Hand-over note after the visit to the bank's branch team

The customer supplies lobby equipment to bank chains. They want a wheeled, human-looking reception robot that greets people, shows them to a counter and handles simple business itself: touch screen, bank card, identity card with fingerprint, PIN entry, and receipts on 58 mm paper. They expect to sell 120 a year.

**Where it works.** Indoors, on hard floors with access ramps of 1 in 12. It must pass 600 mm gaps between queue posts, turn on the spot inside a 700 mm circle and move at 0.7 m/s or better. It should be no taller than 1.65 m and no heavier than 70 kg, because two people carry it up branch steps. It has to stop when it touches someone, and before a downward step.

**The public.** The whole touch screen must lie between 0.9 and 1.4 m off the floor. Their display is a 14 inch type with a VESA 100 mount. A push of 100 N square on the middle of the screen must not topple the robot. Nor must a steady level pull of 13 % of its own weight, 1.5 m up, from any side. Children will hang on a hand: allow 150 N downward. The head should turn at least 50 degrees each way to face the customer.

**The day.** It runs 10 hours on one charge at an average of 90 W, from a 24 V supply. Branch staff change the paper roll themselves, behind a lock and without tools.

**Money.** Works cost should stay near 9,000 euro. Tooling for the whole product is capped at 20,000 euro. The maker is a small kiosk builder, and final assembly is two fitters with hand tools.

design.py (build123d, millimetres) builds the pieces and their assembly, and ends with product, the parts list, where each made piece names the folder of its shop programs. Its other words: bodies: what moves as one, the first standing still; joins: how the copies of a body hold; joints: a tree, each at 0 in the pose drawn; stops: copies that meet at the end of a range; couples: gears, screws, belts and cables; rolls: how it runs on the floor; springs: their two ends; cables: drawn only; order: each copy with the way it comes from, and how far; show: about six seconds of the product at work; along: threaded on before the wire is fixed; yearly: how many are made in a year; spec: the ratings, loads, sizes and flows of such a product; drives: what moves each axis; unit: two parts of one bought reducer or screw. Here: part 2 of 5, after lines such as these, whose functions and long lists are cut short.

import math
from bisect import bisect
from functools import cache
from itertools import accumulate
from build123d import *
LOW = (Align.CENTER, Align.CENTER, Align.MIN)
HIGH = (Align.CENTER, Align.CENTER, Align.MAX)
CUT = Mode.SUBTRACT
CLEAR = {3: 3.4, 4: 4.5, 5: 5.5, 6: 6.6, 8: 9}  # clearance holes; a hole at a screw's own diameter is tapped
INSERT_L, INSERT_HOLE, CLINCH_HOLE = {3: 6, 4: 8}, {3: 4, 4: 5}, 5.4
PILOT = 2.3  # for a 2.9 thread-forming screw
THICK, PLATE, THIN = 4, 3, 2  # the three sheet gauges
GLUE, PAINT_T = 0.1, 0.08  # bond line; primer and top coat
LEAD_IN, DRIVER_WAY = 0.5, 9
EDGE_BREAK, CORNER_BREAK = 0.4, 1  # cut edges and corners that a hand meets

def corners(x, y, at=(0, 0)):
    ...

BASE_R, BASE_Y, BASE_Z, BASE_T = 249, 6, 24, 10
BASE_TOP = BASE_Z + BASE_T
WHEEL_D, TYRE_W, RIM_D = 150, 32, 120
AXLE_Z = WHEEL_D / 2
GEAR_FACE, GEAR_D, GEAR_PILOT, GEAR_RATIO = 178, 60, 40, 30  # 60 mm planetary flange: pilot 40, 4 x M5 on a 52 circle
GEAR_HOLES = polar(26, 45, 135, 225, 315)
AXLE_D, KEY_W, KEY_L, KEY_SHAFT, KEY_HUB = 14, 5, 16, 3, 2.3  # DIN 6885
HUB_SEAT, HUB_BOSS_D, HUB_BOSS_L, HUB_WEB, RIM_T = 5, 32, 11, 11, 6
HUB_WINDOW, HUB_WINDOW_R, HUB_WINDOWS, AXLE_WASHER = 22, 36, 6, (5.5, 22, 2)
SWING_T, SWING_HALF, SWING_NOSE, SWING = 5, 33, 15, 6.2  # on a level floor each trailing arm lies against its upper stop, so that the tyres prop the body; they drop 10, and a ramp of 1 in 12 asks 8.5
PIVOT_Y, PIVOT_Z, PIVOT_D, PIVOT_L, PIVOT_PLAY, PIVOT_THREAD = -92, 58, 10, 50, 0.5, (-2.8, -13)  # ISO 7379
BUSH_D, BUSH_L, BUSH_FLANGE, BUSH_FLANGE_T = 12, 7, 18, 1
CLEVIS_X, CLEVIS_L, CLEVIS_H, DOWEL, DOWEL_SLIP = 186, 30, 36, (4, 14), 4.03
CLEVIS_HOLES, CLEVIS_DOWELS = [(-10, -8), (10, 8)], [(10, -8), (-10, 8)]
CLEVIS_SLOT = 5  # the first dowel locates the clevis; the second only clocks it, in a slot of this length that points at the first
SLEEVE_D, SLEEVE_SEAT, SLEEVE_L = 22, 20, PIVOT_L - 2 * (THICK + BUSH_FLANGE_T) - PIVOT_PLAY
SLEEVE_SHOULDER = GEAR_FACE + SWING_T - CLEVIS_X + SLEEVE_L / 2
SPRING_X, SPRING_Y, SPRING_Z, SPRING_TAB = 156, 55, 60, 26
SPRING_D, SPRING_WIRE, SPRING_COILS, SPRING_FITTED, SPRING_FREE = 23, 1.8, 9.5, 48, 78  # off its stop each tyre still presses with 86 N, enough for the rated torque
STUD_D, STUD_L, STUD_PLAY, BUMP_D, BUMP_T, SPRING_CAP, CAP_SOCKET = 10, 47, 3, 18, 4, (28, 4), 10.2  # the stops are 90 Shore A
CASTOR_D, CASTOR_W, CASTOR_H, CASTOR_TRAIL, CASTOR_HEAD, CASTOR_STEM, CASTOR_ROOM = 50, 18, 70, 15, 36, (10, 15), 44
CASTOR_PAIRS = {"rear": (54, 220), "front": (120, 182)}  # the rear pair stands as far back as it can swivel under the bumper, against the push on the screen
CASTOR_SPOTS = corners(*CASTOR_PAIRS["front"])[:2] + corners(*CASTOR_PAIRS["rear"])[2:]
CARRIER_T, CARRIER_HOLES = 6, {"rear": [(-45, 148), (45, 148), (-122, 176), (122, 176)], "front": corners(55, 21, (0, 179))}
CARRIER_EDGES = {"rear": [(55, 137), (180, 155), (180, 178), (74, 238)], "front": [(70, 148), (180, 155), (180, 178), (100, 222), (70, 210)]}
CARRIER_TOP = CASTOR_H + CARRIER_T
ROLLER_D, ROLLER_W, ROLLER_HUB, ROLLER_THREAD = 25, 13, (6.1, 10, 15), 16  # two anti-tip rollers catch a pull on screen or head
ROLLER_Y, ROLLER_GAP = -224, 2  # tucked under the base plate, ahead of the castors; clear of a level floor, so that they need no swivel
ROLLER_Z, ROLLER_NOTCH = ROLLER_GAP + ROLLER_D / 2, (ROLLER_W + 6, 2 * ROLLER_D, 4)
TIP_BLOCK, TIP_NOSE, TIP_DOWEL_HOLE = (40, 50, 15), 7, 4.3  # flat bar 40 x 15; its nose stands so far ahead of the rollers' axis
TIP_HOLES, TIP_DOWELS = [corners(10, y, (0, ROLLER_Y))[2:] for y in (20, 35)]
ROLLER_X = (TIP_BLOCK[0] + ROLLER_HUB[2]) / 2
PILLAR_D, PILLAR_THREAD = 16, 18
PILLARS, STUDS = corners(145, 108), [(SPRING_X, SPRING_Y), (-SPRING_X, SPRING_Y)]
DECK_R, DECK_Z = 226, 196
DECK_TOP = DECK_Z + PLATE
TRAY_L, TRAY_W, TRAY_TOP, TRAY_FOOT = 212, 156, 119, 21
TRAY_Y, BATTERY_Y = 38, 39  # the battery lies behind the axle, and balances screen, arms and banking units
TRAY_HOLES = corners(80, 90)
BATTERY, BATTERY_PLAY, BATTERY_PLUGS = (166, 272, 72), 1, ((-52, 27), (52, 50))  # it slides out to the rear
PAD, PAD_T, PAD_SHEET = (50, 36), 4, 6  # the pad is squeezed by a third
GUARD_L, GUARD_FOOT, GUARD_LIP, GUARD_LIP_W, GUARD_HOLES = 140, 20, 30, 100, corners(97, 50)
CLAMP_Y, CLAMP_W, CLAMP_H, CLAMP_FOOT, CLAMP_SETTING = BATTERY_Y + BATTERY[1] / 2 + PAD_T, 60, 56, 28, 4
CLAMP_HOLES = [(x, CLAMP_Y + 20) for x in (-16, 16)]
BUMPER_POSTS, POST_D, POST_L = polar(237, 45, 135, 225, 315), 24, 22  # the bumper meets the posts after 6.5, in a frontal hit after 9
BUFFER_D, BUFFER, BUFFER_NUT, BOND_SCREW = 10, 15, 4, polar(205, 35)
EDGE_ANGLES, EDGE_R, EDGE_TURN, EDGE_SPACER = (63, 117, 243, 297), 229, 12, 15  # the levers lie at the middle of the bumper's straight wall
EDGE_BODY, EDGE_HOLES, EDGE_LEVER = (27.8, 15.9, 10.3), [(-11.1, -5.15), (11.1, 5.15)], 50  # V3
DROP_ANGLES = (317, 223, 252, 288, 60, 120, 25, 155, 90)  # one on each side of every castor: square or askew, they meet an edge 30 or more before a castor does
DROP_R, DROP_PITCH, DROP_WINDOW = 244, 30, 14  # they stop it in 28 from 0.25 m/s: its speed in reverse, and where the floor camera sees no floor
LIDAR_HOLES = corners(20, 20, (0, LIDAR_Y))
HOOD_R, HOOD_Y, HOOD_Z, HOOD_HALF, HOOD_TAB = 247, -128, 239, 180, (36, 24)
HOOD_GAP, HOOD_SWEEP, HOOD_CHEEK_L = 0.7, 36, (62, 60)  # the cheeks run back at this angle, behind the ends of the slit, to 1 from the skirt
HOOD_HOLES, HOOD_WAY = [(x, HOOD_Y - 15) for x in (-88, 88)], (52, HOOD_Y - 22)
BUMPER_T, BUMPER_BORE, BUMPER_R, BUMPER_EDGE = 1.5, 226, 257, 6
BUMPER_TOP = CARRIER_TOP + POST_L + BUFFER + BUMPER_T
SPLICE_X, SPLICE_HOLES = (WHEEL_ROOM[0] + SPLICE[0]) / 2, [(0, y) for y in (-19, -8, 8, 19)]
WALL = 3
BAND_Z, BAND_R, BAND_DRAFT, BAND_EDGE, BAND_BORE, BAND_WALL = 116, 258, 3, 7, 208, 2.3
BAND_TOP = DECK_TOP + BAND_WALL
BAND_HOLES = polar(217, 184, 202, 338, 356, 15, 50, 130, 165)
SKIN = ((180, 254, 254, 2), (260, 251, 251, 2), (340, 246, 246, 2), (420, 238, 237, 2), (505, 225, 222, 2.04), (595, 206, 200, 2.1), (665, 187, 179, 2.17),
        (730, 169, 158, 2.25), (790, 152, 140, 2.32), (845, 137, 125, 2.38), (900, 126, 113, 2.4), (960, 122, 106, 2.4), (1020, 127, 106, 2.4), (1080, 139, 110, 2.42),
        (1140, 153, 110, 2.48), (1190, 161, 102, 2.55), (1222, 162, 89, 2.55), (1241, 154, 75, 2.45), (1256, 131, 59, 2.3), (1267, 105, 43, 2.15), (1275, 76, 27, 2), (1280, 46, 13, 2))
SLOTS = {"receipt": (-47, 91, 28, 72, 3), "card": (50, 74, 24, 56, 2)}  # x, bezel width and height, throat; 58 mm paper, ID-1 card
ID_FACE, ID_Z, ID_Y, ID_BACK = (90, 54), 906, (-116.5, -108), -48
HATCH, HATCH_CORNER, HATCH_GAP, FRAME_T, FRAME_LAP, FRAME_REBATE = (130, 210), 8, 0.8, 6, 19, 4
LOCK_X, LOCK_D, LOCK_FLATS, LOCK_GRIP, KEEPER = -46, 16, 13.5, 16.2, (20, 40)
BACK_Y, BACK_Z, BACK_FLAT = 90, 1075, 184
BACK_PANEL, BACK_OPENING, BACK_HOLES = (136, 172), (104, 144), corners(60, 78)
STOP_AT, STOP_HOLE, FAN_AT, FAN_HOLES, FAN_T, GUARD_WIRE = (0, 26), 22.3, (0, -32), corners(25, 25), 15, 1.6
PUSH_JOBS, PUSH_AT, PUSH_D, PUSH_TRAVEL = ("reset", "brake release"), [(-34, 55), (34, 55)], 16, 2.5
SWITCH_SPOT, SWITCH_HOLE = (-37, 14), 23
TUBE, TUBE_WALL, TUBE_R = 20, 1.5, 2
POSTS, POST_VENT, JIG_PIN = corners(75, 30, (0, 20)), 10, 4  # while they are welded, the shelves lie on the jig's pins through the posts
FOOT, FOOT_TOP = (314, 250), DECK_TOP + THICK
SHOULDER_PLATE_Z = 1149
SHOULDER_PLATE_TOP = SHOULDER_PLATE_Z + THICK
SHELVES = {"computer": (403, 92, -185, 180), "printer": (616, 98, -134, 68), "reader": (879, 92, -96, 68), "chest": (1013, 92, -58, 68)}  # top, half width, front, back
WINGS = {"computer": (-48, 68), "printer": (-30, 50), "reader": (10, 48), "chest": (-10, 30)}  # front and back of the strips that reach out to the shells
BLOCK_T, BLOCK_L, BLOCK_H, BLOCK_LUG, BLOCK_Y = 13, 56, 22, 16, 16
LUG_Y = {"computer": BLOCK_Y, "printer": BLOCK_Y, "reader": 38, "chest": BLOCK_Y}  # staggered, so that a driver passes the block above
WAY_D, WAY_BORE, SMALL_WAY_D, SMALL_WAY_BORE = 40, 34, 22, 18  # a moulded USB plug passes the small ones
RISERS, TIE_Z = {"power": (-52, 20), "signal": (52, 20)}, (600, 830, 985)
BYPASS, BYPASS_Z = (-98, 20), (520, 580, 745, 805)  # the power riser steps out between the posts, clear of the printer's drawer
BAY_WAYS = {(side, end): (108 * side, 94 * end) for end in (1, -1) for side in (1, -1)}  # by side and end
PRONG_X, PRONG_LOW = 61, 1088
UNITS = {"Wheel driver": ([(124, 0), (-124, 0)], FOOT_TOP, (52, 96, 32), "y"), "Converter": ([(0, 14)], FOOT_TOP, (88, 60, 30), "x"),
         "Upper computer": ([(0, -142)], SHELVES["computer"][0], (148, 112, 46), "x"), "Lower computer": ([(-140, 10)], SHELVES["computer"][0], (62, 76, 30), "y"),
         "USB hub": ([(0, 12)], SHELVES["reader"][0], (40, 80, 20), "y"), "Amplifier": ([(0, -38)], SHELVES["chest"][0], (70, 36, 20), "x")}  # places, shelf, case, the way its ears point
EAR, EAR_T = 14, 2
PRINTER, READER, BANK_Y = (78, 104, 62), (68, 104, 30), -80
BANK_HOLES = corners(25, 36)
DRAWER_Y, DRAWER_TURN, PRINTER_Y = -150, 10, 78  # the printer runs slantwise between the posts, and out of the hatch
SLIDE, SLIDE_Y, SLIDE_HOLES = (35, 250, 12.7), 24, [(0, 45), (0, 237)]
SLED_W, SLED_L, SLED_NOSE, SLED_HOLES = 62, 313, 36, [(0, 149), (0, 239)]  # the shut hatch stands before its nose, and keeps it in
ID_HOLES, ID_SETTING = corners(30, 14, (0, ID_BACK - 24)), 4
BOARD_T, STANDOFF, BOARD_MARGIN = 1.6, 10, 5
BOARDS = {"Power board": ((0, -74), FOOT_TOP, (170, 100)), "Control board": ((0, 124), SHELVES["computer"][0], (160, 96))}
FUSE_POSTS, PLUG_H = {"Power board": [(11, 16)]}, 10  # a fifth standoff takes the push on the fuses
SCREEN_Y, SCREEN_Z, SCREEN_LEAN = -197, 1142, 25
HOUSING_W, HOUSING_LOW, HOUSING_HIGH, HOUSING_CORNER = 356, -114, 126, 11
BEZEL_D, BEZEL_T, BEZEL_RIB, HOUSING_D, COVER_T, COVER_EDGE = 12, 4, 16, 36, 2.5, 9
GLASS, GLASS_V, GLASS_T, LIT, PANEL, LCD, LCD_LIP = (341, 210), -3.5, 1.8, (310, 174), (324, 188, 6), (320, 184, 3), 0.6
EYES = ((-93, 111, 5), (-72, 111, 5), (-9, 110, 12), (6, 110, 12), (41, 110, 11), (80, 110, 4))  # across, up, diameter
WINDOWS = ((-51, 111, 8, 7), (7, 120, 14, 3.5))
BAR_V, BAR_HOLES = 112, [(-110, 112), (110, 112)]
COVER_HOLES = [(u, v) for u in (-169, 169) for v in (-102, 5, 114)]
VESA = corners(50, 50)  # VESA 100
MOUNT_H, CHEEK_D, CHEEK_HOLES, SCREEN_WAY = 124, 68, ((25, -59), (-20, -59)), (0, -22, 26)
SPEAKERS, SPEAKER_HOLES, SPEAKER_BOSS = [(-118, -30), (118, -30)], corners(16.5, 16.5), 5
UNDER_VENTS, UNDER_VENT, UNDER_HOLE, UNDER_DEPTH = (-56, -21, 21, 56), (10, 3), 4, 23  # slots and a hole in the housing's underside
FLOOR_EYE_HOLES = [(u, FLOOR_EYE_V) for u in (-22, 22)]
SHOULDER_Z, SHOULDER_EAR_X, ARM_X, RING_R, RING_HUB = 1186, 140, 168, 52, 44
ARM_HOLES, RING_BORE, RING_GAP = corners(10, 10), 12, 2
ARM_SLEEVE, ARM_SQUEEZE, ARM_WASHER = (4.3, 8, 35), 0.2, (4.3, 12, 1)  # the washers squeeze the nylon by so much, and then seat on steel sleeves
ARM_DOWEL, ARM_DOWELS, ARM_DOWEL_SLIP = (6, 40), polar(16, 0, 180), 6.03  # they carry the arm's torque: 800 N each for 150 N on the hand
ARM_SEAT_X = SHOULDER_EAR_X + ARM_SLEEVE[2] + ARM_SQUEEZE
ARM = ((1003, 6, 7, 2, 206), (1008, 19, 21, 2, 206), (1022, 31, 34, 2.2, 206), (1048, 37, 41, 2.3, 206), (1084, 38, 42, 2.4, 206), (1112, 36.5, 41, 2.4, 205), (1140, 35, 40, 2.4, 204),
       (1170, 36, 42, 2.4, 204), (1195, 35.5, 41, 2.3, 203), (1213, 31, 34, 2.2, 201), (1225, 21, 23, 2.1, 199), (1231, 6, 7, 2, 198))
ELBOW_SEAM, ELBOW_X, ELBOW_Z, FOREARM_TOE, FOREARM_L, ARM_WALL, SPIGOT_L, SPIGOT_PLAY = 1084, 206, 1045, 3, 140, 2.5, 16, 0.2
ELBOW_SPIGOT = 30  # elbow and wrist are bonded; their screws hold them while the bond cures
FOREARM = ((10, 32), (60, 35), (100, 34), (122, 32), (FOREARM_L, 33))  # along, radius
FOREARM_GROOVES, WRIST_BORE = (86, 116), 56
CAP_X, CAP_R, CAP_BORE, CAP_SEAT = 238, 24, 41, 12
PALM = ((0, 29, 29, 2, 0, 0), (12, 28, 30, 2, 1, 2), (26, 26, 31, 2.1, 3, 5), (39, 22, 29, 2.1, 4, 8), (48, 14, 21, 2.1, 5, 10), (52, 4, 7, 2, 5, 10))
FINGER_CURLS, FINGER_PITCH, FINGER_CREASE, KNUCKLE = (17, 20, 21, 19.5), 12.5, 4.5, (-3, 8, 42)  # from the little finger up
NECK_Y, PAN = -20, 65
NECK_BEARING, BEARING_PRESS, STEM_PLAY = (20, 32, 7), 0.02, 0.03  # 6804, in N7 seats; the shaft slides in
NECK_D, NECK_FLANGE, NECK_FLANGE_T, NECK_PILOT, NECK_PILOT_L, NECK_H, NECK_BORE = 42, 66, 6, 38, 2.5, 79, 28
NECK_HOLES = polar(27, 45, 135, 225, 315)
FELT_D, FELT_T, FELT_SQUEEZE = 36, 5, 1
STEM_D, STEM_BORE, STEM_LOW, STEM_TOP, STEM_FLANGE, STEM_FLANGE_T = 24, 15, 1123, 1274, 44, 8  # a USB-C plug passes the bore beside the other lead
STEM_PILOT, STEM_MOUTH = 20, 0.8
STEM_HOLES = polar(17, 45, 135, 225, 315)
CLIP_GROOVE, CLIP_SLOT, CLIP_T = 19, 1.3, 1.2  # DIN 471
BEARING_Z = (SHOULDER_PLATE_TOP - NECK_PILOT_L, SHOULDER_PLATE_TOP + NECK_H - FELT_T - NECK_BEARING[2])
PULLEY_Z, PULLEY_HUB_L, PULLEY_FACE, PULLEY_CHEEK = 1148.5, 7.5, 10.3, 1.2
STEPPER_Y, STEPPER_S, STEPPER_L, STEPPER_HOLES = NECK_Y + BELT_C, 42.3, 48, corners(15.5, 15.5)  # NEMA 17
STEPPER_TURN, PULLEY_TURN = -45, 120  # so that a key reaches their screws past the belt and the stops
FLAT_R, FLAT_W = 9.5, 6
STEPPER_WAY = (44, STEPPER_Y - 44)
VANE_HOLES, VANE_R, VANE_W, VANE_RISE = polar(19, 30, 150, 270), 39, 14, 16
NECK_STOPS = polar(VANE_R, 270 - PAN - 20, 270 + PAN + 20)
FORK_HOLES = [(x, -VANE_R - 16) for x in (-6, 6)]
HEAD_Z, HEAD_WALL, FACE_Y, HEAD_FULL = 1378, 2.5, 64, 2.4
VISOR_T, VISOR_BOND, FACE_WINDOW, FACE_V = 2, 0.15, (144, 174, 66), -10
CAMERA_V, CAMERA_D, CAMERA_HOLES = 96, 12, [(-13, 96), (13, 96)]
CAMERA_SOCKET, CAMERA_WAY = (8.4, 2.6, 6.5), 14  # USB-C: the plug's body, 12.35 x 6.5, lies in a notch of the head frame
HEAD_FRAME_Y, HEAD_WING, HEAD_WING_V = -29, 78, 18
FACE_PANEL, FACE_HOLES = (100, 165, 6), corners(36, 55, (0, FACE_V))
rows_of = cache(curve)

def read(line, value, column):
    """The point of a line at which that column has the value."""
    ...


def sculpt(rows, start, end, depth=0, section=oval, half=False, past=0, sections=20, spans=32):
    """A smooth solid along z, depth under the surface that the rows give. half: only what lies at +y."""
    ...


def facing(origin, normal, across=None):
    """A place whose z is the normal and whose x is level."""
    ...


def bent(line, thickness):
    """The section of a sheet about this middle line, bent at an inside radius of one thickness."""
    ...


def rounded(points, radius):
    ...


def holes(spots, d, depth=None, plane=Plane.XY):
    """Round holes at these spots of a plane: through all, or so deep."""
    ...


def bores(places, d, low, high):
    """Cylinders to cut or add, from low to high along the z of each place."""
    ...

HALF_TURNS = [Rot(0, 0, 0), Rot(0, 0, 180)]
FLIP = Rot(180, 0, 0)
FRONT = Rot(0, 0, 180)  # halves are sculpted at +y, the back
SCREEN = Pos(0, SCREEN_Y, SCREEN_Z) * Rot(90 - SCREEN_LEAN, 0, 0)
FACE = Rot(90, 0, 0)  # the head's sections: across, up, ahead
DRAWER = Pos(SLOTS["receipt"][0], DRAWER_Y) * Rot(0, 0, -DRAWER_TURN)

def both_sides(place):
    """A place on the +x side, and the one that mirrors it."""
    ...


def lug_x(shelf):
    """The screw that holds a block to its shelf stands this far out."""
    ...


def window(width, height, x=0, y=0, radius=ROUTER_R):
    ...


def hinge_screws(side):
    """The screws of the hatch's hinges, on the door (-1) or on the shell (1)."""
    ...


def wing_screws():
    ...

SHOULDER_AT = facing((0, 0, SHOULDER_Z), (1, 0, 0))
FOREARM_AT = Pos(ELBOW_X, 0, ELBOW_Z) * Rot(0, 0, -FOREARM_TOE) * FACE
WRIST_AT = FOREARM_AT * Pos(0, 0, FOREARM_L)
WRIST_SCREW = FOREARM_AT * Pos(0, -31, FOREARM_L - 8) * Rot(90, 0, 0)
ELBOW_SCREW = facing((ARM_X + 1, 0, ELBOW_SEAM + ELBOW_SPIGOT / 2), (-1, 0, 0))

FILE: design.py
def shoulder_holes():
    """For the sleeves and the dowels, through the ring and the arm."""
    sizes = ((ARM_HOLES, ARM_SLEEVE[1] + SPIGOT_PLAY), (ARM_DOWELS, ARM_DOWEL_SLIP))
    return [cut for points, d in sizes for cut in bores([SHOULDER_AT * Pos(*p) for p in points], d, SHOULDER_EAR_X - 1, ARM_SEAT_X + 1)]


def make_shoulder_ring(side):
    with BuildPart() as ring:
        add(bores([SHOULDER_AT], 2 * RING_R, SHOULDER_EAR_X + 3, ARM_X))
        fillet(ring.edges().group_by(Axis.X)[-1], 2.5)
        add(sculpt(SKIN, SHOULDER_Z - RING_R - 8, SHOULDER_Z + RING_R + 8, -RING_GAP, sections=12), mode=CUT)
        with BuildSketch(Plane.XZ):
            with BuildLine():
                widest = Spline([(read(rows_of(SKIN), z, 0)[1] + RING_GAP + 0.5, z) for z in range(SHOULDER_Z - RING_R - 2, SHOULDER_Z + RING_R + 3, 9)])
                Polyline(widest @ 1, (0, SHOULDER_Z + RING_R + 2), (0, SHOULDER_Z - RING_R - 2), widest @ 0)
            make_face()
        extrude(amount=RING_R + 1, dir=(0, 1, 0), mode=CUT)  # the back shell draws off with the arms on
        add(bores([SHOULDER_AT], 2 * (RING_R - ARM_WALL), SHOULDER_EAR_X, ARM_X - WALL), mode=CUT)
        add(bores([SHOULDER_AT], RING_HUB, SHOULDER_EAR_X, ARM_X - 1))
        add(shoulder_holes(), mode=CUT)
        holes([(0, 0)], RING_BORE, plane=Plane(SHOULDER_AT).offset(ARM_X))
        if side < 0:
            mirror(about=Plane.YZ, mode=Mode.REPLACE)
    return ring.part


def make_upper_arm():
    with BuildPart() as arm:
        add(sculpt(ARM, ELBOW_SEAM + 0.3, ARM[-1][0], sections=22))
        add(bores([SHOULDER_AT], 66, ARM_X - 2, ARM_X + 24) + bores([SHOULDER_AT], 2 * CAP_R, CAP_X - 20, CAP_X))
        add(sculpt(ARM, ELBOW_SEAM - 1, ARM[-1][0] - ARM_WALL - 1, ARM_WALL, sections=22), mode=CUT)
        add(bores([SHOULDER_AT], 50, ARM_X + 0.2, ARM_SEAT_X) + bores([SHOULDER_AT], 2 * CAP_R - 2, CAP_X - CAP_SEAT, CAP_X - 1))
        add(bores([SHOULDER_AT], 100, ARM_X - 10, ARM_X) + bores([SHOULDER_AT], CAP_BORE, ARM_SEAT_X, CAP_X + 10) + bores([SHOULDER_AT], 2 * CAP_R + 0.6, CAP_X, CAP_X + 10), mode=CUT)
        add(shoulder_holes(), mode=CUT)
        add(bores([ELBOW_SCREW], CLEAR[3], -5, 5) + bores([ELBOW_SCREW], 7, 0, 5), mode=CUT)
    return arm.part


def make_shoulder_cap():
    skirt = CAP_BORE / 2 - 0.2
    with BuildPart() as cap:
        with BuildSketch(Plane.XZ) as side:
            Polygon((0, 4), (CAP_R, 3), (CAP_R, 0), (skirt, 0), (skirt, 0.2 - CAP_SEAT), (skirt + 0.9, -CAP_SEAT - 0.7), (skirt - 0.3, -CAP_SEAT - 3.5),
                    (skirt - 1.3, -CAP_SEAT - 3.5), (skirt - 1.3, 1), (0, 1), align=None)  # a barb of 0.7 that lets go at 45 degrees
            fillet(side.vertices().group_by(Axis.X)[-1].sort_by(Axis.Y)[-1], 2)
        revolve()
        with PolarLocations(skirt, 6):
            Box(8, 9, CAP_SEAT + 4, align=HIGH, mode=CUT)
        with Locations((0, -CAP_R)):
            Box(8, 5, 2.4, mode=CUT)  # for a blade that lifts the cap
    return cap.part


def forearm_body(depth):
    with BuildPart() as body:
        with BuildSketch(Plane.XZ):
            with BuildLine():
                outline = Spline([(r - depth, along) for along, r in FOREARM])
                Polyline(outline @ 1, (0, FOREARM_L), (0, FOREARM[0][0]), outline @ 0)
            make_face()
        revolve()
        if not depth:
            fillet(body.edges().filter_by(GeomType.CIRCLE).sort_by(Axis.Z)[-1], 2)
            for along in FOREARM_GROOVES:
                with Locations((0, 0, along)):
                    Torus(read(FOREARM, along, 0)[1] + 0.6, 1.5, mode=CUT)
    return FOREARM_AT * Rot(0, 0, -90) * body.part


def make_forearm(side):
    with BuildPart() as forearm:
        add([sculpt(ARM, ARM[0][0], ELBOW_SEAM, sections=14), forearm_body(0)])
        add(sculpt(ARM, ELBOW_SEAM - 1, ELBOW_SEAM + ELBOW_SPIGOT, ARM_WALL + SPIGOT_PLAY, sections=6))  # spigot
        add([sculpt(ARM, ARM[0][0] + ARM_WALL + 1, ELBOW_SEAM - 4, ARM_WALL, sections=14), forearm_body(ARM_WALL) - bores([WRIST_AT], 80, -SPIGOT_L - 2, 1)[0]], mode=CUT)
        add(bores([Pos(ELBOW_X, 0)], 52, ELBOW_SEAM - 10, ELBOW_SEAM + ELBOW_SPIGOT + 1) + bores([WRIST_AT], WRIST_BORE, -SPIGOT_L - 5, 1), mode=CUT)
        add(bores([ELBOW_SCREW], PILOT, -14, 0) + bores([WRIST_SCREW], CLEAR[3], -5, 5) + bores([WRIST_SCREW], 7, 0, 5), mode=CUT)
        if side < 0:
            mirror(about=Plane.YZ, mode=Mode.REPLACE)
    return forearm.part


def make_hand(side):
    """A fist: four curled fingers, and the thumb lying on them."""
    x, y, z = KNUCKLE
    with BuildPart() as hand:
        add(sculpt(PALM, 0, PALM[-1][0], sections=12))
        with BuildSketch(Plane.XY.offset(z).shift_origin((x, y, z))):
            with BuildLine():
                folds = [(min(FINGER_CURLS[max(k - 1, 0):k + 1]) - FINGER_CREASE - (k % 4 == 0), (k - 2) * FINGER_PITCH) for k in range(5)]
                for k, curl in enumerate(FINGER_CURLS):
                    ThreePointArc(folds[k], (curl, (k - 1.5) * FINGER_PITCH), folds[k + 1])
                Polyline(folds[-1], (0, folds[-1][1]), (0, folds[0][1]), folds[0])
            make_face()
        revolve(axis=Axis(KNUCKLE, (0, 1, 0)))
        with Locations(Pos(x + 1, y + 23.5, z - 9) * Rot(-14, -8, 0)):
            with BuildSketch(Plane.XZ, mode=Mode.PRIVATE) as thumb:
                SlotOverall(36, 15, rotation=90)
                split(bisect_by=Plane.YZ)
            add(Solid.revolve(thumb.sketch.face(), 360, Axis.Z))
        Cylinder(WRIST_BORE / 2 - SPIGOT_PLAY, SPIGOT_L, align=HIGH)  # spigot
        chamfer(hand.edges().group_by(Axis.Z)[0], 1)
        add(sculpt(PALM, WALL, z, WALL, sections=10), mode=CUT)
        add(bores([Pos(x, y, z) * FACE], 20, -1.7 * FINGER_PITCH, 1.7 * FINGER_PITCH), mode=CUT)
        add(bores([Pos()], 40, -SPIGOT_L - 1, WALL + 1) + bores([WRIST_AT.inverse() * WRIST_SCREW], PILOT, -14, 0), mode=CUT)
        if side < 0:
            mirror(about=Plane.YZ, mode=Mode.REPLACE)
    return hand.part


# Screen housing
def housing_outline(inset=0):
    return window(HOUSING_W - 2 * inset, HOUSING_HIGH - HOUSING_LOW - 2 * inset, 0, (HOUSING_HIGH + HOUSING_LOW) / 2, HOUSING_CORNER - inset)


def make_screen_bezel():
    with BuildPart() as bezel:
        extrude(housing_outline(), amount=-BEZEL_D)
        fillet(bezel.edges().group_by(Axis.Z)[-1], 2.5)
        extrude(Pos(0, 0, -BEZEL_T) * housing_outline(COVER_T), amount=-BEZEL_D, mode=CUT)
        add(bores([Pos(*p) for p in COVER_HOLES], 8, -BEZEL_D, -1) + bores([Pos(*p) for p in BAR_HOLES], 7, -BEZEL_T - 4, -1))
        with Locations(*[(0, s * (PANEL[1] + 3 + COVER_T) / 2, -BEZEL_T) for s in (-1, 1)]):
            Box(PANEL[0] - 8, COVER_T, BEZEL_RIB, align=HIGH)  # ribs that keep the long sides straight
        extrude(window(GLASS[0] + 1, GLASS[1] + 1, 0, GLASS_V, 4.5), amount=-GLASS_T - GLUE, mode=CUT)
        extrude(window(PANEL[0] + 3, PANEL[1] + 3), amount=-BEZEL_D, mode=CUT)
        for u, v, d in EYES:
            holes([(u, v)], d)
        for u, v, width, height in WINDOWS:
            extrude(window(width, height, u, v, 1), amount=-BEZEL_T, mode=CUT)
        add(bores([Pos(*p) for p in COVER_HOLES], PILOT, -BEZEL_D, -4.5) + bores([Pos(*p) for p in BAR_HOLES], 1.8, -BEZEL_D, -2), mode=CUT)
    return bezel.part


def cover_body(depth):
    with BuildPart() as body:
        extrude(Pos(0, 0, -BEZEL_D) * housing_outline(depth), amount=BEZEL_D + depth - HOUSING_D)
        fillet(body.edges().group_by(Axis.Z)[0], COVER_EDGE - depth)
    return body.part


def speaker_screws():
    return [(u + du, v + dv) for u, v in SPEAKERS for du, dv in SPEAKER_HOLES]


def make_screen_cover():
    floor = COVER_T - HOUSING_D
    with BuildPart() as cover:
        add(cover_body(0))
        add(cover_body(COVER_T) - bores([Pos(*p) for p in COVER_HOLES], 11, -HOUSING_D, 0), mode=CUT)
        for u, v in SPEAKERS:
            extrude(Pos(0, 0, floor) * window(42, 42, u, v), amount=SPEAKER_BOSS)
            holes([(u, v)], 36, SPEAKER_BOSS, Plane.XY.offset(floor + SPEAKER_BOSS))
            with BuildSketch(Plane.XY.offset(floor)):
                with Locations((u, v)), GridLocations(0, 5, 1, 5):
                    SlotOverall(26, 2.5)
            extrude(amount=-COVER_T, mode=CUT)
        holes(speaker_screws(), 1.8, SPEAKER_BOSS + 1.2, Plane.XY.offset(floor + SPEAKER_BOSS))
        holes(COVER_HOLES, CLEAR[3])
        add(bores([Pos(*p) for p in COVER_HOLES], 7, -HOUSING_D - 1, -BEZEL_D - 3), mode=CUT)
        holes(VESA, CLEAR[4])
        holes([SCREEN_WAY[:2]], SCREEN_WAY[2])
        with BuildSketch(Plane.XY.offset(floor)):
            with Locations((0, 92)), GridLocations(8, 0, 17, 1):
                SlotOverall(22, 3, rotation=90)  # vents
        extrude(amount=-COVER_T, mode=CUT)
        with BuildSketch(Plane.XZ.offset(-HOUSING_LOW)):
            with Locations(*[(u, -UNDER_DEPTH) for u in UNDER_VENTS]):
                SlotOverall(*UNDER_VENT)
            with Locations((0, -UNDER_DEPTH)):
                Circle(UNDER_HOLE / 2)
        extrude(amount=-COVER_T, mode=CUT)
        holes(FLOOR_EYE_HOLES, CLEAR[3])
    return cover.part


# Chassis pieces
DRIVE = facing((GEAR_FACE, 0, AXLE_Z), (1, 0, 0))
DRIVES = [DRIVE, FRONT * DRIVE * Rot(0, 0, 180)]  # left, right; the leads of both leave to the rear
CASTORS = [Pos(x, y, CASTOR_H) * Rot(0, 0, 90) for x, y in CASTOR_SPOTS]
ROLLERS = both_sides(facing((ROLLER_X, ROLLER_Y, ROLLER_Z), (1, 0, 0)))
EDGES = [Rot(0, 0, a) * Pos(EDGE_R, 0, CARRIER_TOP + EDGE_SPACER + EDGE_BODY[2] / 2) * (Pos() if k % 2 else FLIP) * Rot(0, 0, 90 - EDGE_TURN) * Pos(0, 0, -EDGE_BODY[2] / 2) for k, a in enumerate(EDGE_ANGLES)]
DROPS = [Pos(0, BASE_Y) * Rot(0, 0, a) * Pos(DROP_R, 0, BASE_TOP) for a in DROP_ANGLES]
CLEVISES = [Pos(s * CLEVIS_X, PIVOT_Y, BASE_TOP) for s in (1, -1)]
PIVOTS = both_sides(facing((CLEVIS_X, PIVOT_Y, PIVOT_Z), (1, 0, 0)))
SPLICES = [turn * Pos(SPLICE_X, 0, BUMPER_TOP - BUMPER_T - PLATE) for turn in HALF_TURNS]


def spots(places):
    return [(p.position.X, p.position.Y) for p in places]


def within(places, points):
    return [place * Pos(*p) for place in places for p in points]


EDGE_FEET = within(EDGES, EDGE_HOLES)
ROLLER_SEATS = within(ROLLERS, [(0, 0, -ROLLER_HUB[2] / 2)])
DROP_FEET = within(DROPS, [(0, -DROP_PITCH / 2), (0, DROP_PITCH / 2)])
CLEVIS_FEET, DOWELS = spots(within(CLEVISES, CLEVIS_HOLES)), spots(within(CLEVISES, CLEVIS_DOWELS))
CARRIER_FEET = CARRIER_HOLES["rear"] + spots(within([FRONT], CARRIER_HOLES["front"]))
TRAY_FEET, GUARD_FEET = [spots(within([Pos(0, TRAY_Y)], points)) for points in (TRAY_HOLES, GUARD_HOLES)]
BASE_THREADS = {6: CARRIER_FEET, 5: TRAY_FEET + BOND_SCREW, 3: spots(DROP_FEET)}


def base_blank():
    def on_rim(vertices):
        return [v for v in vertices if math.hypot(v.X, v.Y - BASE_Y) > BASE_R - 0.1]
    with BuildPart() as plate:
        with BuildSketch() as outline:
            with Locations((0, BASE_Y)):
                Circle(BASE_R)
            with Locations(*CASTOR_SPOTS):
                Circle(CASTOR_ROOM, mode=CUT)
            with GridLocations(2 * (GEAR_FACE - 4 + 50), 0, 2, 1):
                Rectangle(100, WHEEL_D - 4, mode=CUT)
            fillet([v for v in outline.vertices() if abs(v.Y) < WHEEL_D / 2 or math.hypot(v.X, v.Y - BASE_Y) > BASE_R - 0.1], 5)
            with Locations(*within(DROPS, [(DROP_WINDOW / 2, 0, -BASE_TOP)])):
                SlotCenterToCenter(DROP_WINDOW, DROP_WINDOW, mode=CUT)  # the drop sensors look down through notches in the rim
            fillet(on_rim(outline.vertices(Select.LAST)), CORNER_BREAK)
            with Locations(*[(x, y - ROLLER_D / 2) for x, y in spots(ROLLERS)]):
                RectangleRounded(*ROLLER_NOTCH, mode=CUT)
            fillet(on_rim(outline.vertices(Select.LAST)), CORNER_BREAK)
        extrude(amount=BASE_T)
        holes(PILLARS + TIP_HOLES, CLEAR[6])
        holes(CLEVIS_FEET + STUDS, CLEAR[5])
        holes(DOWELS + TIP_DOWELS, DOWEL[0])
        for d, places in BASE_THREADS.items():
            holes(places, d)
    return plate.part


def make_base_plate():
    with BuildPart() as plate:
        add(base_blank())
        chamfer([edge for face in plate.faces().filter_by(Plane.XY) for edge in face.outer_wire().edges()], EDGE_BREAK)
        mouths = [wire.edge() for wire in plate.faces().sort_by(Axis.Z)[0].inner_wires()]
        chamfer([edge for edge in mouths if round(2 * edge.radius, 2) in BASE_THREADS], EDGE_BREAK)
    return plate.part

def make_swing_arm(side):
    """Carries the gearhead; a tab behind the axle takes the spring."""
    web, tab, upright = GEAR_FACE + SWING_T / 2, SPRING_Z - SWING_T / 2, Plane.YZ.offset(GEAR_FACE)
    nose, tail, low, high = PIVOT_Y - SWING_NOSE, SPRING_Y + SPRING_TAB / 2, AXLE_Z - SWING_HALF, AXLE_Z + SWING_HALF
    with BuildPart() as arm:
        with BuildSketch(upright) as outline:
            Polygon((nose, low), (SWING_HALF, low), (SWING_HALF, AXLE_Z), (tail - SPRING_TAB, AXLE_Z), (tail - SPRING_TAB, SPRING_Z + SWING_T), (tail, SPRING_Z + SWING_T),
                    (tail, AXLE_Z + SWING_NOSE), (SWING_HALF, high), (-SWING_HALF, high), (nose, PIVOT_Z + SWING_NOSE), align=None)
            fillet([v for v in outline.vertices() if v.X < 0 or not SPRING_Z < v.Y <= AXLE_Z], 10)
            fillet([v for v in outline.vertices() if v.X > 0 and abs(v.Y - AXLE_Z) < 0.1], 4)
        extrude(amount=SWING_T)
        extrude(Plane.XZ.offset(-tail) * bent([(SPRING_X - SPRING_TAB / 2, tab), (web, tab), (web, AXLE_Z)], SWING_T), amount=SPRING_TAB, dir=(0, -1, 0))
        fillet(arm.edges().filter_by(Axis.Z).group_by(Axis.X)[0], 8)
        holes([(0, AXLE_Z)], GEAR_PILOT + 0.3, plane=upright)
        holes([(y, z + AXLE_Z) for y, z in GEAR_HOLES], CLEAR[5], plane=upright)
        holes([(PIVOT_Y, PIVOT_Z)], SLEEVE_SEAT + 0.2, plane=upright)
        holes(STUDS[:1], STUD_D + STUD_PLAY, plane=Plane.XY.offset(SPRING_Z))
        if side < 0:
            mirror(about=Plane.YZ, mode=Mode.REPLACE)
    return arm.part


def make_pivot_sleeve():
    with BuildPart() as sleeve:
        Cylinder(SLEEVE_SEAT / 2, SLEEVE_L, align=LOW)
        with Locations((0, 0, SLEEVE_SHOULDER)):
            Cylinder(SLEEVE_D / 2, SLEEVE_L - SLEEVE_SHOULDER, align=LOW)
        Hole(BUSH_D / 2)
        ends = sleeve.edges().filter_by(GeomType.CIRCLE).group_by(Axis.Z)
        chamfer(ends[0] + ends[-1], LEAD_IN)
    return sleeve.part


def clevis_blank():
    leg = (PIVOT_L - THICK) / 2
    with BuildPart() as clevis:
        extrude(Plane.XZ * bent([(-leg, CLEVIS_H), (-leg, THICK / 2), (leg, THICK / 2), (leg, CLEVIS_H)], THICK), amount=CLEVIS_L / 2, both=True)
        fillet(clevis.edges().filter_by(Axis.X).group_by(Axis.Z)[-1], 8)
        holes([(0, PIVOT_Z - BASE_TOP)], PIVOT_D, plane=Plane.YZ)
        holes(CLEVIS_HOLES, 5)
        holes(CLEVIS_DOWELS[:1], DOWEL_SLIP)
    return clevis.part


def clevis_slot():
    (x, y), (u, v) = CLEVIS_DOWELS
    with BuildSketch() as slot:
        with Locations((u, v)):
            SlotOverall(CLEVIS_SLOT, DOWEL_SLIP, rotation=math.degrees(math.atan2(v - y, u - x)))
    return slot.sketch


def make_pivot_clevis():
    with BuildPart() as clevis:
        add(clevis_blank())
        extrude(clevis_slot(), amount=THICK, mode=CUT)
    return clevis.part


HUB_FACE = HUB_SEAT + HUB_BOSS_L + HUB_WEB


def make_wheel_hub():
    rim = HUB_SEAT + HUB_BOSS_L
    with BuildPart() as hub:
        with BuildSketch(Plane.XZ) as side:
            Polygon((AXLE_D / 2, HUB_SEAT), (HUB_BOSS_D / 2, HUB_SEAT), (HUB_BOSS_D / 2, rim), (RIM_D / 2, rim), (RIM_D / 2, rim + TYRE_W),
                    (RIM_D / 2 - RIM_T, rim + TYRE_W), (RIM_D / 2 - RIM_T, HUB_FACE), (AXLE_D / 2, HUB_FACE), align=None)
            chamfer(side.vertices().group_by(Axis.X)[-1] + side.vertices().group_by(Axis.Y)[0], LEAD_IN)
        revolve()
        with PolarLocations(HUB_WINDOW_R, HUB_WINDOWS):
            Hole(HUB_WINDOW / 2)
        Box(AXLE_D / 2 + KEY_HUB, KEY_W, 2 * HUB_FACE, align=(Align.MIN, Align.CENTER, Align.MIN), mode=CUT)
    return hub.part


def tapped_post(d, length, foot, top):
    """foot, top: the thread at that end and its depth."""
    with BuildPart() as post:
        Cylinder(d / 2, length, align=LOW)
        chamfer(post.edges().filter_by(GeomType.CIRCLE), LEAD_IN)
        for end, (thread, depth) in ((Plane(FLIP), foot), (Plane.XY.offset(length), top)):
            holes([(0, 0)], thread, depth, end)
    return post.part


def make_pillar():
    return tapped_post(PILLAR_D, DECK_Z - BASE_TOP, (6, PILLAR_THREAD), (6, PILLAR_THREAD))


def bored_post(d, length, bore):
    with BuildPart() as post:
        Cylinder(d / 2, length, align=LOW)
        chamfer(post.edges().filter_by(GeomType.CIRCLE), LEAD_IN)
        Hole(bore / 2)
    return post.part


def make_bumper_post():
    return bored_post(POST_D, POST_L, 4)


def make_carrier_spacer():
    return bored_post(PILLAR_D, CASTOR_H - BASE_TOP, CLEAR[6])


def make_spring_stud():
    return tapped_post(STUD_D, STUD_L, (5, PILLAR_THREAD), (5, PILLAR_THREAD))


STUD_TOP, SPRING_TOP = BASE_TOP + STUD_L, SPRING_Z + SPRING_FITTED
SPRING_GUIDE, CAP_SOCKET_L = SPRING_FITTED - BUMP_T, STUD_TOP - SPRING_Z - BUMP_T


def make_spring_cap():
    """It sits over the stud, and its rim backs the upper stop. With the arm dropped, it is pushed down on the spring until its screw bites."""
    with BuildPart() as cap:
        Cylinder(BUMP_D / 2, SPRING_GUIDE, align=HIGH)
        holes([(0, 0)], CAP_SOCKET, CAP_SOCKET_L, Plane(FLIP).offset(SPRING_GUIDE))
        chamfer(cap.edges().group_by(Axis.Z)[0], LEAD_IN)
        Cylinder(SPRING_CAP[0] / 2, SPRING_CAP[1], align=LOW)
        Hole(CLEAR[5] / 2)
    return cap.part


def ring(bore, outside, height):
    with BuildPart() as piece:
        Cylinder(outside / 2, height, align=LOW)
        Hole(bore / 2)
    return piece.part


def make_wheel_spring():
    return ring(SPRING_D - 2 * SPRING_WIRE, SPRING_D, SPRING_FITTED)


def make_bump_stop():
    return ring(STUD_D - 0.6, BUMP_D, BUMP_T)


def make_castor_carrier(end):
    """A rigid beam for two castors, two bumper posts and two bumper switches."""
    half = CARRIER_EDGES[end]
    with BuildPart() as plate:
        extrude(rounded(half + [(-x, y) for x, y in half[::-1]], 10), amount=CARRIER_T, dir=(0, 0, 1))
        holes(corners(*CASTOR_PAIRS[end])[2:], CASTOR_STEM[0])
        holes(CARRIER_HOLES[end], CLEAR[6])
        holes(BUMPER_POSTS[:2], CLEAR[4])
        holes(spots(EDGE_FEET[:4]), 3)
    return plate.part


def make_anti_tip_block():
    """Dowelled and screwed under the base plate's front rim; a roller's hub is clamped to each flank."""
    with BuildPart() as block:
        with Locations((0, ROLLER_Y - TIP_NOSE, BASE_Z)):
            Box(*TIP_BLOCK, align=(Align.CENTER, Align.MIN, Align.MAX))
        holes(TIP_DOWELS, TIP_DOWEL_HOLE, TIP_BLOCK[2], Plane.XY.offset(BASE_Z))
        chamfer(block.edges().filter_by(GeomType.CIRCLE).group_by(Axis.Z)[-1], LEAD_IN)
        holes(TIP_HOLES, 6, TIP_BLOCK[2], Plane.XY.offset(BASE_Z))
        add(bores(ROLLER_SEATS, 6, -ROLLER_THREAD, 0), mode=CUT)
    return block.part


TRAY_H, TRAY_WINDOW = TRAY_TOP - BASE_TOP, (TRAY_L - 40, 36)


def make_battery_tray():
    leg = (TRAY_W - THIN) / 2
    half = [(TRAY_W / 2 + TRAY_FOOT, THIN / 2), (leg, THIN / 2), (leg, TRAY_H - THIN / 2)]
    with BuildPart() as tray:
        extrude(Plane.YZ * bent(half + [(-y, z) for y, z in half[::-1]], THIN), amount=TRAY_L / 2, both=True)
        holes(TRAY_HOLES, CLEAR[5])
        holes(GUARD_HOLES, CLINCH_HOLE)
        extrude(Plane.XZ * window(*TRAY_WINDOW, 0, AXLE_Z - BASE_TOP + 2, 8), amount=TRAY_W, both=True, mode=CUT)
    return tray.part


GUARD_H = BATTERY[2] + BATTERY_PLAY


def make_battery_guard():
    """A tunnel on the tray, with a lip that stops the battery in front."""
    leg, roof, lip = BATTERY[0] / 2 + BATTERY_PLAY + THIN / 2, GUARD_H + THIN / 2, BATTERY_Y - TRAY_Y - (BATTERY[1] + THIN) / 2
    half = [(leg + GUARD_FOOT, THIN / 2), (leg, THIN / 2), (leg, roof)]
    with BuildPart() as guard:
        extrude(Plane.XZ * bent(half + [(-x, z) for x, z in half[::-1]], THIN), amount=GUARD_L / 2, both=True)
        extrude(Plane.YZ * bent([(0, roof), (lip, roof), (lip, roof - GUARD_LIP)], THIN), amount=GUARD_LIP_W / 2, both=True)
        holes(GUARD_HOLES, CLEAR[4])
    return guard.part


def make_battery_clamp():
    with BuildPart() as clamp:
        extrude(Plane.YZ * bent([(CLAMP_FOOT, -THICK / 2), (THICK / 2, -THICK / 2), (THICK / 2, -CLAMP_H)], THICK), amount=CLAMP_W / 2, both=True)
        fillet(clamp.edges().filter_by(Axis.Y).group_by(Axis.Z)[0], 5)
        holes([(x, y - CLAMP_Y) for x, y in CLAMP_HOLES], 4)
    return clamp.part


def make_battery_pad():
    with BuildPart() as pad:
        extrude(window(*PAD), amount=PAD_SHEET)
    return pad.part


def make_deck():
    with BuildPart() as deck:
        Cylinder(DECK_R, PLATE, align=LOW)
        holes(PILLARS, CLEAR[6])
        holes(BAND_HOLES + HOOD_HOLES, CLINCH_HOLE)
        with BuildSketch():
            with Locations(*CLAMP_HOLES):
                SlotCenterToCenter(CLAMP_SETTING, CLEAR[4], rotation=90)  # to set the pad's squeeze
        extrude(amount=PLATE, mode=CUT)
        holes(LIDAR_HOLES, CLEAR[3])
        holes(list(BAY_WAYS.values()), WAY_D + 6)
        holes(board_holes("Power board")[:2] + [(x, y) for x, y in unit_ears("Wheel driver") if y > 0], 6.6)  # room for the tips that come through the frame's foot
        extrude(window(300, 102, 0, -11, 15), amount=PLATE, mode=CUT)
    return deck.part


HOOD_ROOF, HOOD_SILL = HOOD_Z - THIN / 2, BAND_TOP + HOOD_GAP
HOOD_CHEEKS = [Pos(s * HOOD_HALF, HOOD_Y + THIN / 2, HOOD_SILL) * Rot(0, 0, 90 - s * (90 - HOOD_SWEEP)) * FACE * Pos(0, 0, (s - 1) * THIN / 2) for s in (1, -1)]


def make_hood_cheek():
    """Welded under the hood's roof and to the end of its back wall, it shuts that end of the slit."""
    with BuildPart() as cheek:
        with BuildSketch():
            Polygon((0, 0), (HOOD_CHEEK_L[0], 0), (HOOD_CHEEK_L[1], HOOD_ROOF - HOOD_SILL), (0, HOOD_ROOF - HOOD_SILL), align=None)
        extrude(amount=THIN)
    return cheek.part


def make_scanner_hood():
    """Roof and back wall of the scanner's slit; with the two cheeks they keep fingers and coins off the boards."""
    foot, (width, length), fold = DECK_TOP + THIN / 2, HOOD_TAB, HOOD_Y - 1.5 * THIN
    ear = [(x, HOOD_Y + 3 * THIN + (x - HOOD_HALF) * math.tan(math.radians(HOOD_SWEEP))) for x in (HOOD_R, HOOD_HALF + THIN)]
    half = [(HOOD_R, -HOOD_R - 1), *ear, (HOOD_HALF + THIN, fold - 1), (HOOD_HALF, fold - 1), (HOOD_HALF, fold)]
    with BuildPart() as hood:
        with BuildSketch(Plane.XY.offset(HOOD_ROOF)):
            Polygon(*half, *[(-x, y) for x, y in half[::-1]], align=None)
            Circle(HOOD_R, mode=Mode.INTERSECT)
        extrude(amount=THIN)
        extrude(Plane.YZ * bent([(HOOD_Y - length, HOOD_Z), (HOOD_Y, HOOD_Z), (HOOD_Y, DECK_TOP + HOOD_GAP)], THIN), amount=HOOD_HALF, both=True)
        with Locations((0, HOOD_Y, HOOD_SILL)), GridLocations(2 * HOOD_HALF, 0, 2, 1):
            Box(2 * (HOOD_HALF - math.sqrt(BAND_BORE**2 - fold**2)), THIN, THICK, align=HIGH, mode=CUT)  # the band's flange slides under its ends
        with Locations(*[(x, HOOD_Y, DECK_TOP) for x, _ in HOOD_HOLES]):
            Box(width + 2 * THIN, THIN, 2.5 * THIN, align=LOW, mode=CUT)  # reliefs beside the tabs
        for x, _ in HOOD_HOLES:
            extrude(Plane.YZ.offset(x) * bent([(HOOD_Y, foot + length), (HOOD_Y, foot), (HOOD_Y - length, foot)], THIN), amount=width / 2, both=True)
        holes(HOOD_HOLES, CLEAR[4])
        add(bores([Pos(*p, HOOD_Z) for p in HOOD_HOLES], 9, -THIN, THIN) + bores([Pos(*HOOD_WAY, HOOD_Z)], SMALL_WAY_D, -THIN, THIN), mode=CUT)
    return hood.part


# Frame pieces
def unit_ears(name):
    places, _, (length, width, _), way = UNITS[name]
    reach = (length if way == "x" else width) / 2 + EAR / 2
    return [(x + s * reach * (way == "x"), y + s * reach * (way == "y")) for x, y in places for s in (-1, 1)]


def board_holes(name):
    at, _, (length, width) = BOARDS[name]
    return corners(length / 2 - BOARD_MARGIN, width / 2 - BOARD_MARGIN, at) + [(at[0] + x, at[1] + y) for x, y in FUSE_POSTS.get(name, [])]


def reader_holes():
    return [(SLOTS["card"][0] + x, BANK_Y + y) for x, y in BANK_HOLES]


def riser_holes(shelf):
    return [BYPASS if shelf == "printer" else RISERS["power"], RISERS["signal"]]


def equipment_holes(top):
    holes([p for name, unit in UNITS.items() if unit[1] == top for p in unit_ears(name)], 3)
    for name, board in BOARDS.items():
        if board[1] == top:
            holes(board_holes(name), 3)


def make_frame_foot():
    with BuildPart() as foot:
        extrude(window(*FOOT, radius=15), amount=THICK)
        holes(PILLARS, CLEAR[6])
        holes(POSTS, POST_VENT)  # the posts drain and vent here
        holes(list(BAY_WAYS.values()), WAY_D)
        equipment_holes(FOOT_TOP)
    return foot.part


JIG_PIN_Z = [top - PLATE - JIG_PIN / 2 - FOOT_TOP for top, *_ in SHELVES.values()]


def make_frame_post():
    with BuildPart() as post:
        with BuildSketch():
            RectangleRounded(TUBE, TUBE, TUBE_R)
            RectangleRounded(TUBE - 2 * TUBE_WALL, TUBE - 2 * TUBE_WALL, TUBE_R - TUBE_WALL, mode=CUT)
        extrude(amount=SHOULDER_PLATE_Z - FOOT_TOP)
        holes([(0, z) for z in JIG_PIN_Z], JIG_PIN, plane=Plane.YZ)
    return post.part


def make_shelf(name):
    top, half, front, back = SHELVES[name]
    reach = lug_x(name) + BLOCK_LUG / 2
    with BuildPart() as shelf:
        with BuildSketch() as outline:
            with Locations((0, back)):
                Rectangle(2 * half, back - max(front, -28) if name == "reader" else back - front, align=(Align.CENTER, Align.MAX))
                Rectangle(ID_FACE[0], back - front, align=(Align.CENTER, Align.MAX))
            with Locations((0, sum(WINGS[name]) / 2)):
                Rectangle(2 * reach, WINGS[name][1] - WINGS[name][0])
            if name == "printer":
                with Locations(DRAWER * Pos(0, SLIDE_Y)):
                    Rectangle(SLIDE[0] + 10, SLIDE[1], align=(Align.CENTER, Align.MIN))
            if name == "chest":
                with Locations((0, back)):
                    Rectangle(54, 104, mode=CUT)  # a driver reaches the hub and the neck motor through this
            fillet(outline.vertices(), 5)
        extrude(amount=-PLATE)
        for x, y in POSTS:
            extrude(window(TUBE + 0.4, TUBE + 0.4, x, y, 1.5), amount=-PLATE, mode=CUT)
        holes(riser_holes(name), WAY_D)
        holes([(s * lug_x(name), LUG_Y[name]) for s in (-1, 1)], 3)
        if name == "printer":
            holes(reader_holes() + spots(within([DRAWER], SLIDE_HOLES)), CLEAR[4])
        else:
            equipment_holes(top)
        if name == "computer":
            holes(board_holes("Power board") + unit_ears("Wheel driver")[1::2], DRIVER_WAY)
        if name == "reader":
            with BuildSketch(), Locations(*ID_HOLES):
                SlotCenterToCenter(ID_SETTING, CLEAR[4])  # the module is set to its window
            extrude(amount=-PLATE, mode=CUT)
        if name == "chest":
            holes(unit_ears("USB hub")[:1], DRIVER_WAY)
    return shelf.part


def make_printer_sled():
    with BuildPart() as sled:
        with BuildSketch():
            with Locations((0, PRINTER_Y)):
                RectangleRounded(SLED_W, PRINTER[1], 5)
            with Locations((0, (PRINTER_Y + SLED_L) / 2)):
                SlotOverall(SLED_L - PRINTER_Y, SLED_NOSE, rotation=90)
        extrude(amount=PLATE)
        holes(SLED_HOLES + [(x, y + PRINTER_Y) for x, y in BANK_HOLES], CLEAR[4])
        holes([(0, SLED_L - SLED_NOSE / 2)], 24)  # for a finger
    return sled.part


def cheek_screws():
    return [Pos(0, p.position.Y, p.position.Z) for p in within([SCREEN], [(0, v, w) for v, w in CHEEK_HOLES])]


def make_screen_prong():
    lean = math.tan(math.radians(SCREEN_LEAN))
    tip = (SCREEN * Pos(0, 0, -HOUSING_D - 11)).position
    nose = [(tip.Y + (z - tip.Z) * lean, z) for z in (SHOULDER_PLATE_Z, PRONG_LOW)]
    back = BACK_Y - WALL - FRAME_T - 3 * GLUE  # its tail backs the panel frame, and takes the blow on the stop button
    with BuildPart() as prong:
        extrude(rounded([(back, PRONG_LOW), (back, SHOULDER_PLATE_Z), *nose], 4), amount=THICK)
        holes([(p.position.Y, p.position.Z) for p in cheek_screws()], 4)
    return prong.part


def neck_spots(points):
    return [(x, y + NECK_Y) for x, y in points]


def make_shoulder_plate():
    ear, rise, middle = SHOULDER_EAR_X - THICK / 2, SHOULDER_Z - SHOULDER_PLATE_Z, THICK / 2
    half = [(40, -84), (120, -40), (150, -40), (150, 40), (120, 40), (92, 76)]
    plan = half + [(-x, y) for x, y in half[::-1]]
    with BuildPart() as plate:
        extrude(Plane.XZ * bent([(-ear, rise + 22), (-ear, middle), (ear, middle), (ear, rise + 22)], THICK), amount=90, both=True)
        extrude(rounded(plan, 6), amount=80, dir=(0, 0, 1), mode=Mode.INTERSECT)
        holes([(y, z + rise) for y, z in ARM_HOLES], 4, plane=Plane.YZ)
        holes([(y, z + rise) for y, z in ARM_DOWELS], ARM_DOWEL[0], plane=Plane.YZ)
        holes([(0, NECK_Y)], NECK_PILOT + 0.3)
        holes(neck_spots(NECK_HOLES), 4)
        holes(neck_spots(NECK_STOPS), CLEAR[4])
        holes(neck_spots(FORK_HOLES), 3)
        holes([STEPPER_WAY], SMALL_WAY_D)
        holes(unit_ears("Amplifier") + [(s * lug_x(shelf), LUG_Y[shelf]) for shelf in ("reader", "chest") for s in (-1, 1)], DRIVER_WAY)
        with BuildSketch():
            with Locations((0, STEPPER_Y - 0.5)):
                SlotCenterToCenter(4, 23.5, rotation=90)  # the motor slides to tighten the belt
                with Locations(*spots(within([Rot(0, 0, STEPPER_TURN)], STEPPER_HOLES))):
                    SlotCenterToCenter(4, CLEAR[3], rotation=90)
        extrude(amount=THICK, mode=CUT)
    return plate.part


CHEEK_X = PRONG_X + THICK + 0.1


def make_screen_mount():
    side, face = CHEEK_X + PLATE / 2, -HOUSING_D - PLATE / 2
    with BuildPart() as mount:
        extrude(Plane.XZ * bent([(-side, -CHEEK_D), (-side, face), (side, face), (side, -CHEEK_D)], PLATE), amount=MOUNT_H / 2, both=True)
        fillet(mount.edges().filter_by(Axis.X).group_by(Axis.Z)[0], 8)
        holes(VESA, CLEAR[4])
        holes([SCREEN_WAY[:2]], SCREEN_WAY[2] + 4)
        holes(CHEEK_HOLES, CLEAR[4], plane=Plane.YZ)
    return mount.part


# Neck and head frame
def make_neck_housing():
    seat, width = NECK_BEARING[1] - BEARING_PRESS, NECK_BEARING[2]
    low, high = [z - SHOULDER_PLATE_TOP for z in BEARING_Z]
    with BuildPart() as housing:
        with BuildSketch(Plane.XZ) as side:
            Polygon((seat / 2, low), (NECK_PILOT / 2, low), (NECK_PILOT / 2, 0), (NECK_FLANGE / 2, 0), (NECK_FLANGE / 2, NECK_FLANGE_T), (NECK_D / 2, NECK_FLANGE_T), (NECK_D / 2, NECK_H),
                    (FELT_D / 2, NECK_H), (FELT_D / 2, high + width), (seat / 2, high + width), (seat / 2, high), (NECK_BORE / 2, high), (NECK_BORE / 2, low + width), (seat / 2, low + width), align=None)
            chamfer([v for v in side.vertices() if abs(v.Y - low) < 0.01 or abs(v.Y - high - width) + abs(v.X - seat / 2) < 0.01], LEAD_IN)
        revolve()
        holes(NECK_HOLES, CLEAR[4])
    return housing.part


STEM_SHOULDER, STEM_SEAT = BEARING_Z[1] + NECK_BEARING[2], NECK_BEARING[0] - STEM_PLAY
FLAT_Z = PULLEY_Z - PULLEY_HUB_L / 2 - STEM_TOP


def make_neck_shaft():
    with BuildPart() as shaft:
        for d, low in ((STEM_FLANGE, STEM_TOP - STEM_FLANGE_T), (STEM_D, STEM_SHOULDER), (STEM_SEAT, STEM_LOW)):
            with Locations((0, 0, low - STEM_TOP)):
                Cylinder(d / 2, STEM_TOP - low, align=LOW)
        Cylinder(STEM_PILOT / 2, THICK, align=LOW)  # centres the head frame, and keeps its edge off the leads
        chamfer(shaft.edges().group_by(Axis.Z)[0] + shaft.edges().group_by(Axis.Z)[-1], LEAD_IN)
        add(Pos(0, 0, BEARING_Z[0] - CLIP_SLOT - STEM_TOP) * ring(CLIP_GROOVE, STEM_D, CLIP_SLOT), mode=CUT)
        Hole(STEM_BORE / 2)
        chamfer(shaft.edges().filter_by(GeomType.CIRCLE).group_by(SortBy.RADIUS)[0], STEM_MOUTH)
        holes(STEM_HOLES, 4)
        with Locations(Rot(0, 0, PULLEY_TURN) * Pos(FLAT_R, 0, FLAT_Z)):
            Box(2, STEM_SEAT, FLAT_W, align=(Align.MIN, Align.CENTER, Align.CENTER), mode=CUT)  # the set screw clocks the pulley on this flat
    return shaft.part


def make_felt_ring():
    return ring(STEM_D - 2 * FELT_SQUEEZE, FELT_D - 0.1, FELT_T)


def make_home_vane():
    with BuildPart() as vane:
        extrude(Plane.YZ * bent([(-15, PLATE / 2), (-VANE_R, PLATE / 2), (-VANE_R, PLATE + VANE_RISE)], PLATE), amount=VANE_W / 2, both=True)
        Cylinder(25, PLATE, align=LOW)
        Hole(NECK_BEARING[0] / 2 + 1)
        holes(VANE_HOLES, CLEAR[3])
    return vane.part


HEAD_FLOOR = STEM_TOP - HEAD_Z


def make_head_frame():
    back, floor, half = HEAD_FRAME_Y - THICK / 2, HEAD_FLOOR + THICK / 2, FACE_PANEL[0] / 2 - 4
    edge = [(32, HEAD_FLOOR - 10), (32, HEAD_FLOOR + 18), (half, HEAD_FLOOR + 30), (half, -HEAD_WING_V), (HEAD_WING, -HEAD_WING_V), (HEAD_WING, HEAD_WING_V), (half, HEAD_WING_V), (half, 60), (19, 80), (19, CAMERA_V + 8),
            (CAMERA_WAY / 2, CAMERA_V + 8), (CAMERA_WAY / 2, CAMERA_V - CAMERA_WAY / 2)]
    with BuildPart() as frame:
        extrude(Plane.YZ * bent([(24, floor), (back, floor), (back, CAMERA_V + 20)], THICK), amount=HEAD_WING + 5, both=True)
        extrude(Plane.XZ * rounded(edge + [(-x, z) for x, z in edge[::-1]], 4), amount=60, both=True, mode=Mode.INTERSECT)
        add(bores([Pos(*p) for p in STEM_HOLES], CLEAR[4], HEAD_FLOOR - 1, HEAD_FLOOR + 5) + bores([Pos()], STEM_PILOT + 0.3, HEAD_FLOOR - 1, HEAD_FLOOR + 5), mode=CUT)
        holes(FACE_HOLES + CAMERA_HOLES + [(p.position.X, p.position.Z) for p in wing_screws()], CLEAR[3], plane=Plane.XZ)
        extrude(Plane.XZ * window(50, 80, 0, FACE_V, 8), amount=60, mode=CUT)
    return frame.part


# Hatch and back panel
def lock_outline():
    with BuildSketch() as outline:
        Circle(LOCK_D / 2 + 0.1)
        Rectangle(LOCK_D + 2, LOCK_FLATS + 0.2, mode=Mode.INTERSECT)
    return outline.sketch


def make_hatch():
    with BuildPart() as door:
        extrude(window(HATCH[0] - 2 * HATCH_GAP, HATCH[1] - 2 * HATCH_GAP, radius=HATCH_CORNER - HATCH_GAP), amount=-WALL)
        extrude(Pos(LOCK_X, 0) * lock_outline(), amount=-WALL, mode=CUT)
        holes(hinge_screws(-1), CLEAR[3])
    return door.part


def make_hatch_frame():
    with BuildPart() as frame:
        extrude(window(HATCH[0] + 2 * FRAME_LAP, HATCH[1] + 20, radius=HATCH_CORNER + 6), amount=-FRAME_T)
        extrude(window(HATCH[0] - 2 * FRAME_REBATE, HATCH[1] - 2 * FRAME_REBATE, radius=5), amount=-FRAME_T, mode=CUT)
        holes(hinge_screws(1), INSERT_HOLE[3])
    return frame.part


def make_lock_keeper():
    with BuildPart() as keeper:
        extrude(window(*KEEPER), amount=-FRAME_T)
    return keeper.part


def make_panel_frame():
    with BuildPart() as frame:
        extrude(window(*BACK_PANEL, radius=10), amount=-FRAME_T)
        extrude(window(*BACK_OPENING, radius=HATCH_CORNER), amount=-FRAME_T, mode=CUT)
        holes(BACK_HOLES, INSERT_HOLE[3])
    return frame.part


def fan_screws():
    return [(x + FAN_AT[0], y + FAN_AT[1]) for x, y in FAN_HOLES]


def make_back_panel():
    with BuildPart() as panel:
        extrude(window(*BACK_PANEL, radius=10), amount=THIN)
        holes(BACK_HOLES + fan_screws(), CLEAR[3])
        holes([STOP_AT], STOP_HOLE)
        holes(PUSH_AT, PUSH_D + 0.3)
        holes([SWITCH_SPOT], SWITCH_HOLE)
        with BuildSketch():
            for v in range(-21, 22, 7):
                with Locations((FAN_AT[0], FAN_AT[1] + v)):
                    SlotOverall(2 * math.sqrt(28**2 - v**2), 4)
        extrude(amount=THIN, mode=CUT)
    return panel.part


# Standard parts
def screw(d, length, head, height, key, dome):
    with BuildPart() as piece:
        Cylinder(head / 2, height, align=LOW)
        if dome:
            chamfer(piece.edges().group_by(Axis.Z)[-1], dome * height)
        Cylinder(d / 2, length, align=HIGH)
        with BuildSketch(Plane.XY.offset(height)):
            RegularPolygon(key / 2, 6, major_radius=False)
        extrude(amount=-0.55 * height, mode=CUT)
    return piece.part


@cache
def make_cap_screw(d, length):  # ISO 4762
    head, key = {3: (5.5, 2.5), 4: (7, 3), 5: (8.5, 4), 6: (10, 5), 8: (13, 6)}[d]
    return screw(d, length, head, d, key, 0.1)


@cache
def make_button_screw(d, length):  # ISO 7380
    head, key = {3: (5.7, 2), 4: (7.6, 2.5), 5: (9.5, 3), 6: (10.5, 4)}[d]
    return screw(d, length, head, 0.55 * d, key, 0.75)


@cache
def make_tapping_screw(d, length):
    with BuildPart() as piece:
        Cylinder(0.95 * d, 0.83 * d, align=LOW)
        chamfer(piece.edges().group_by(Axis.Z)[-1], 0.33 * d)
        Cylinder(d / 2, length - 0.8 * d, align=HIGH)
        with Locations((0, 0, -length)):
            Cone(0.1 * d, d / 2, 0.8 * d, align=LOW)
        with Locations(*[Pos(0, 0, 0.83 * d) * Rot(0, 0, a) for a in (0, 90)]):
            Box(d, 0.2 * d, 0.8 * d, mode=CUT)
    return piece.part


def hexagon(flats, height, bore, depth=None):
    with BuildPart() as piece:
        with BuildSketch():
            RegularPolygon(flats / 2, 6, major_radius=False)
        extrude(amount=height)
        holes([(0, 0)], bore, depth, Plane.XY.offset(height))
    return piece.part
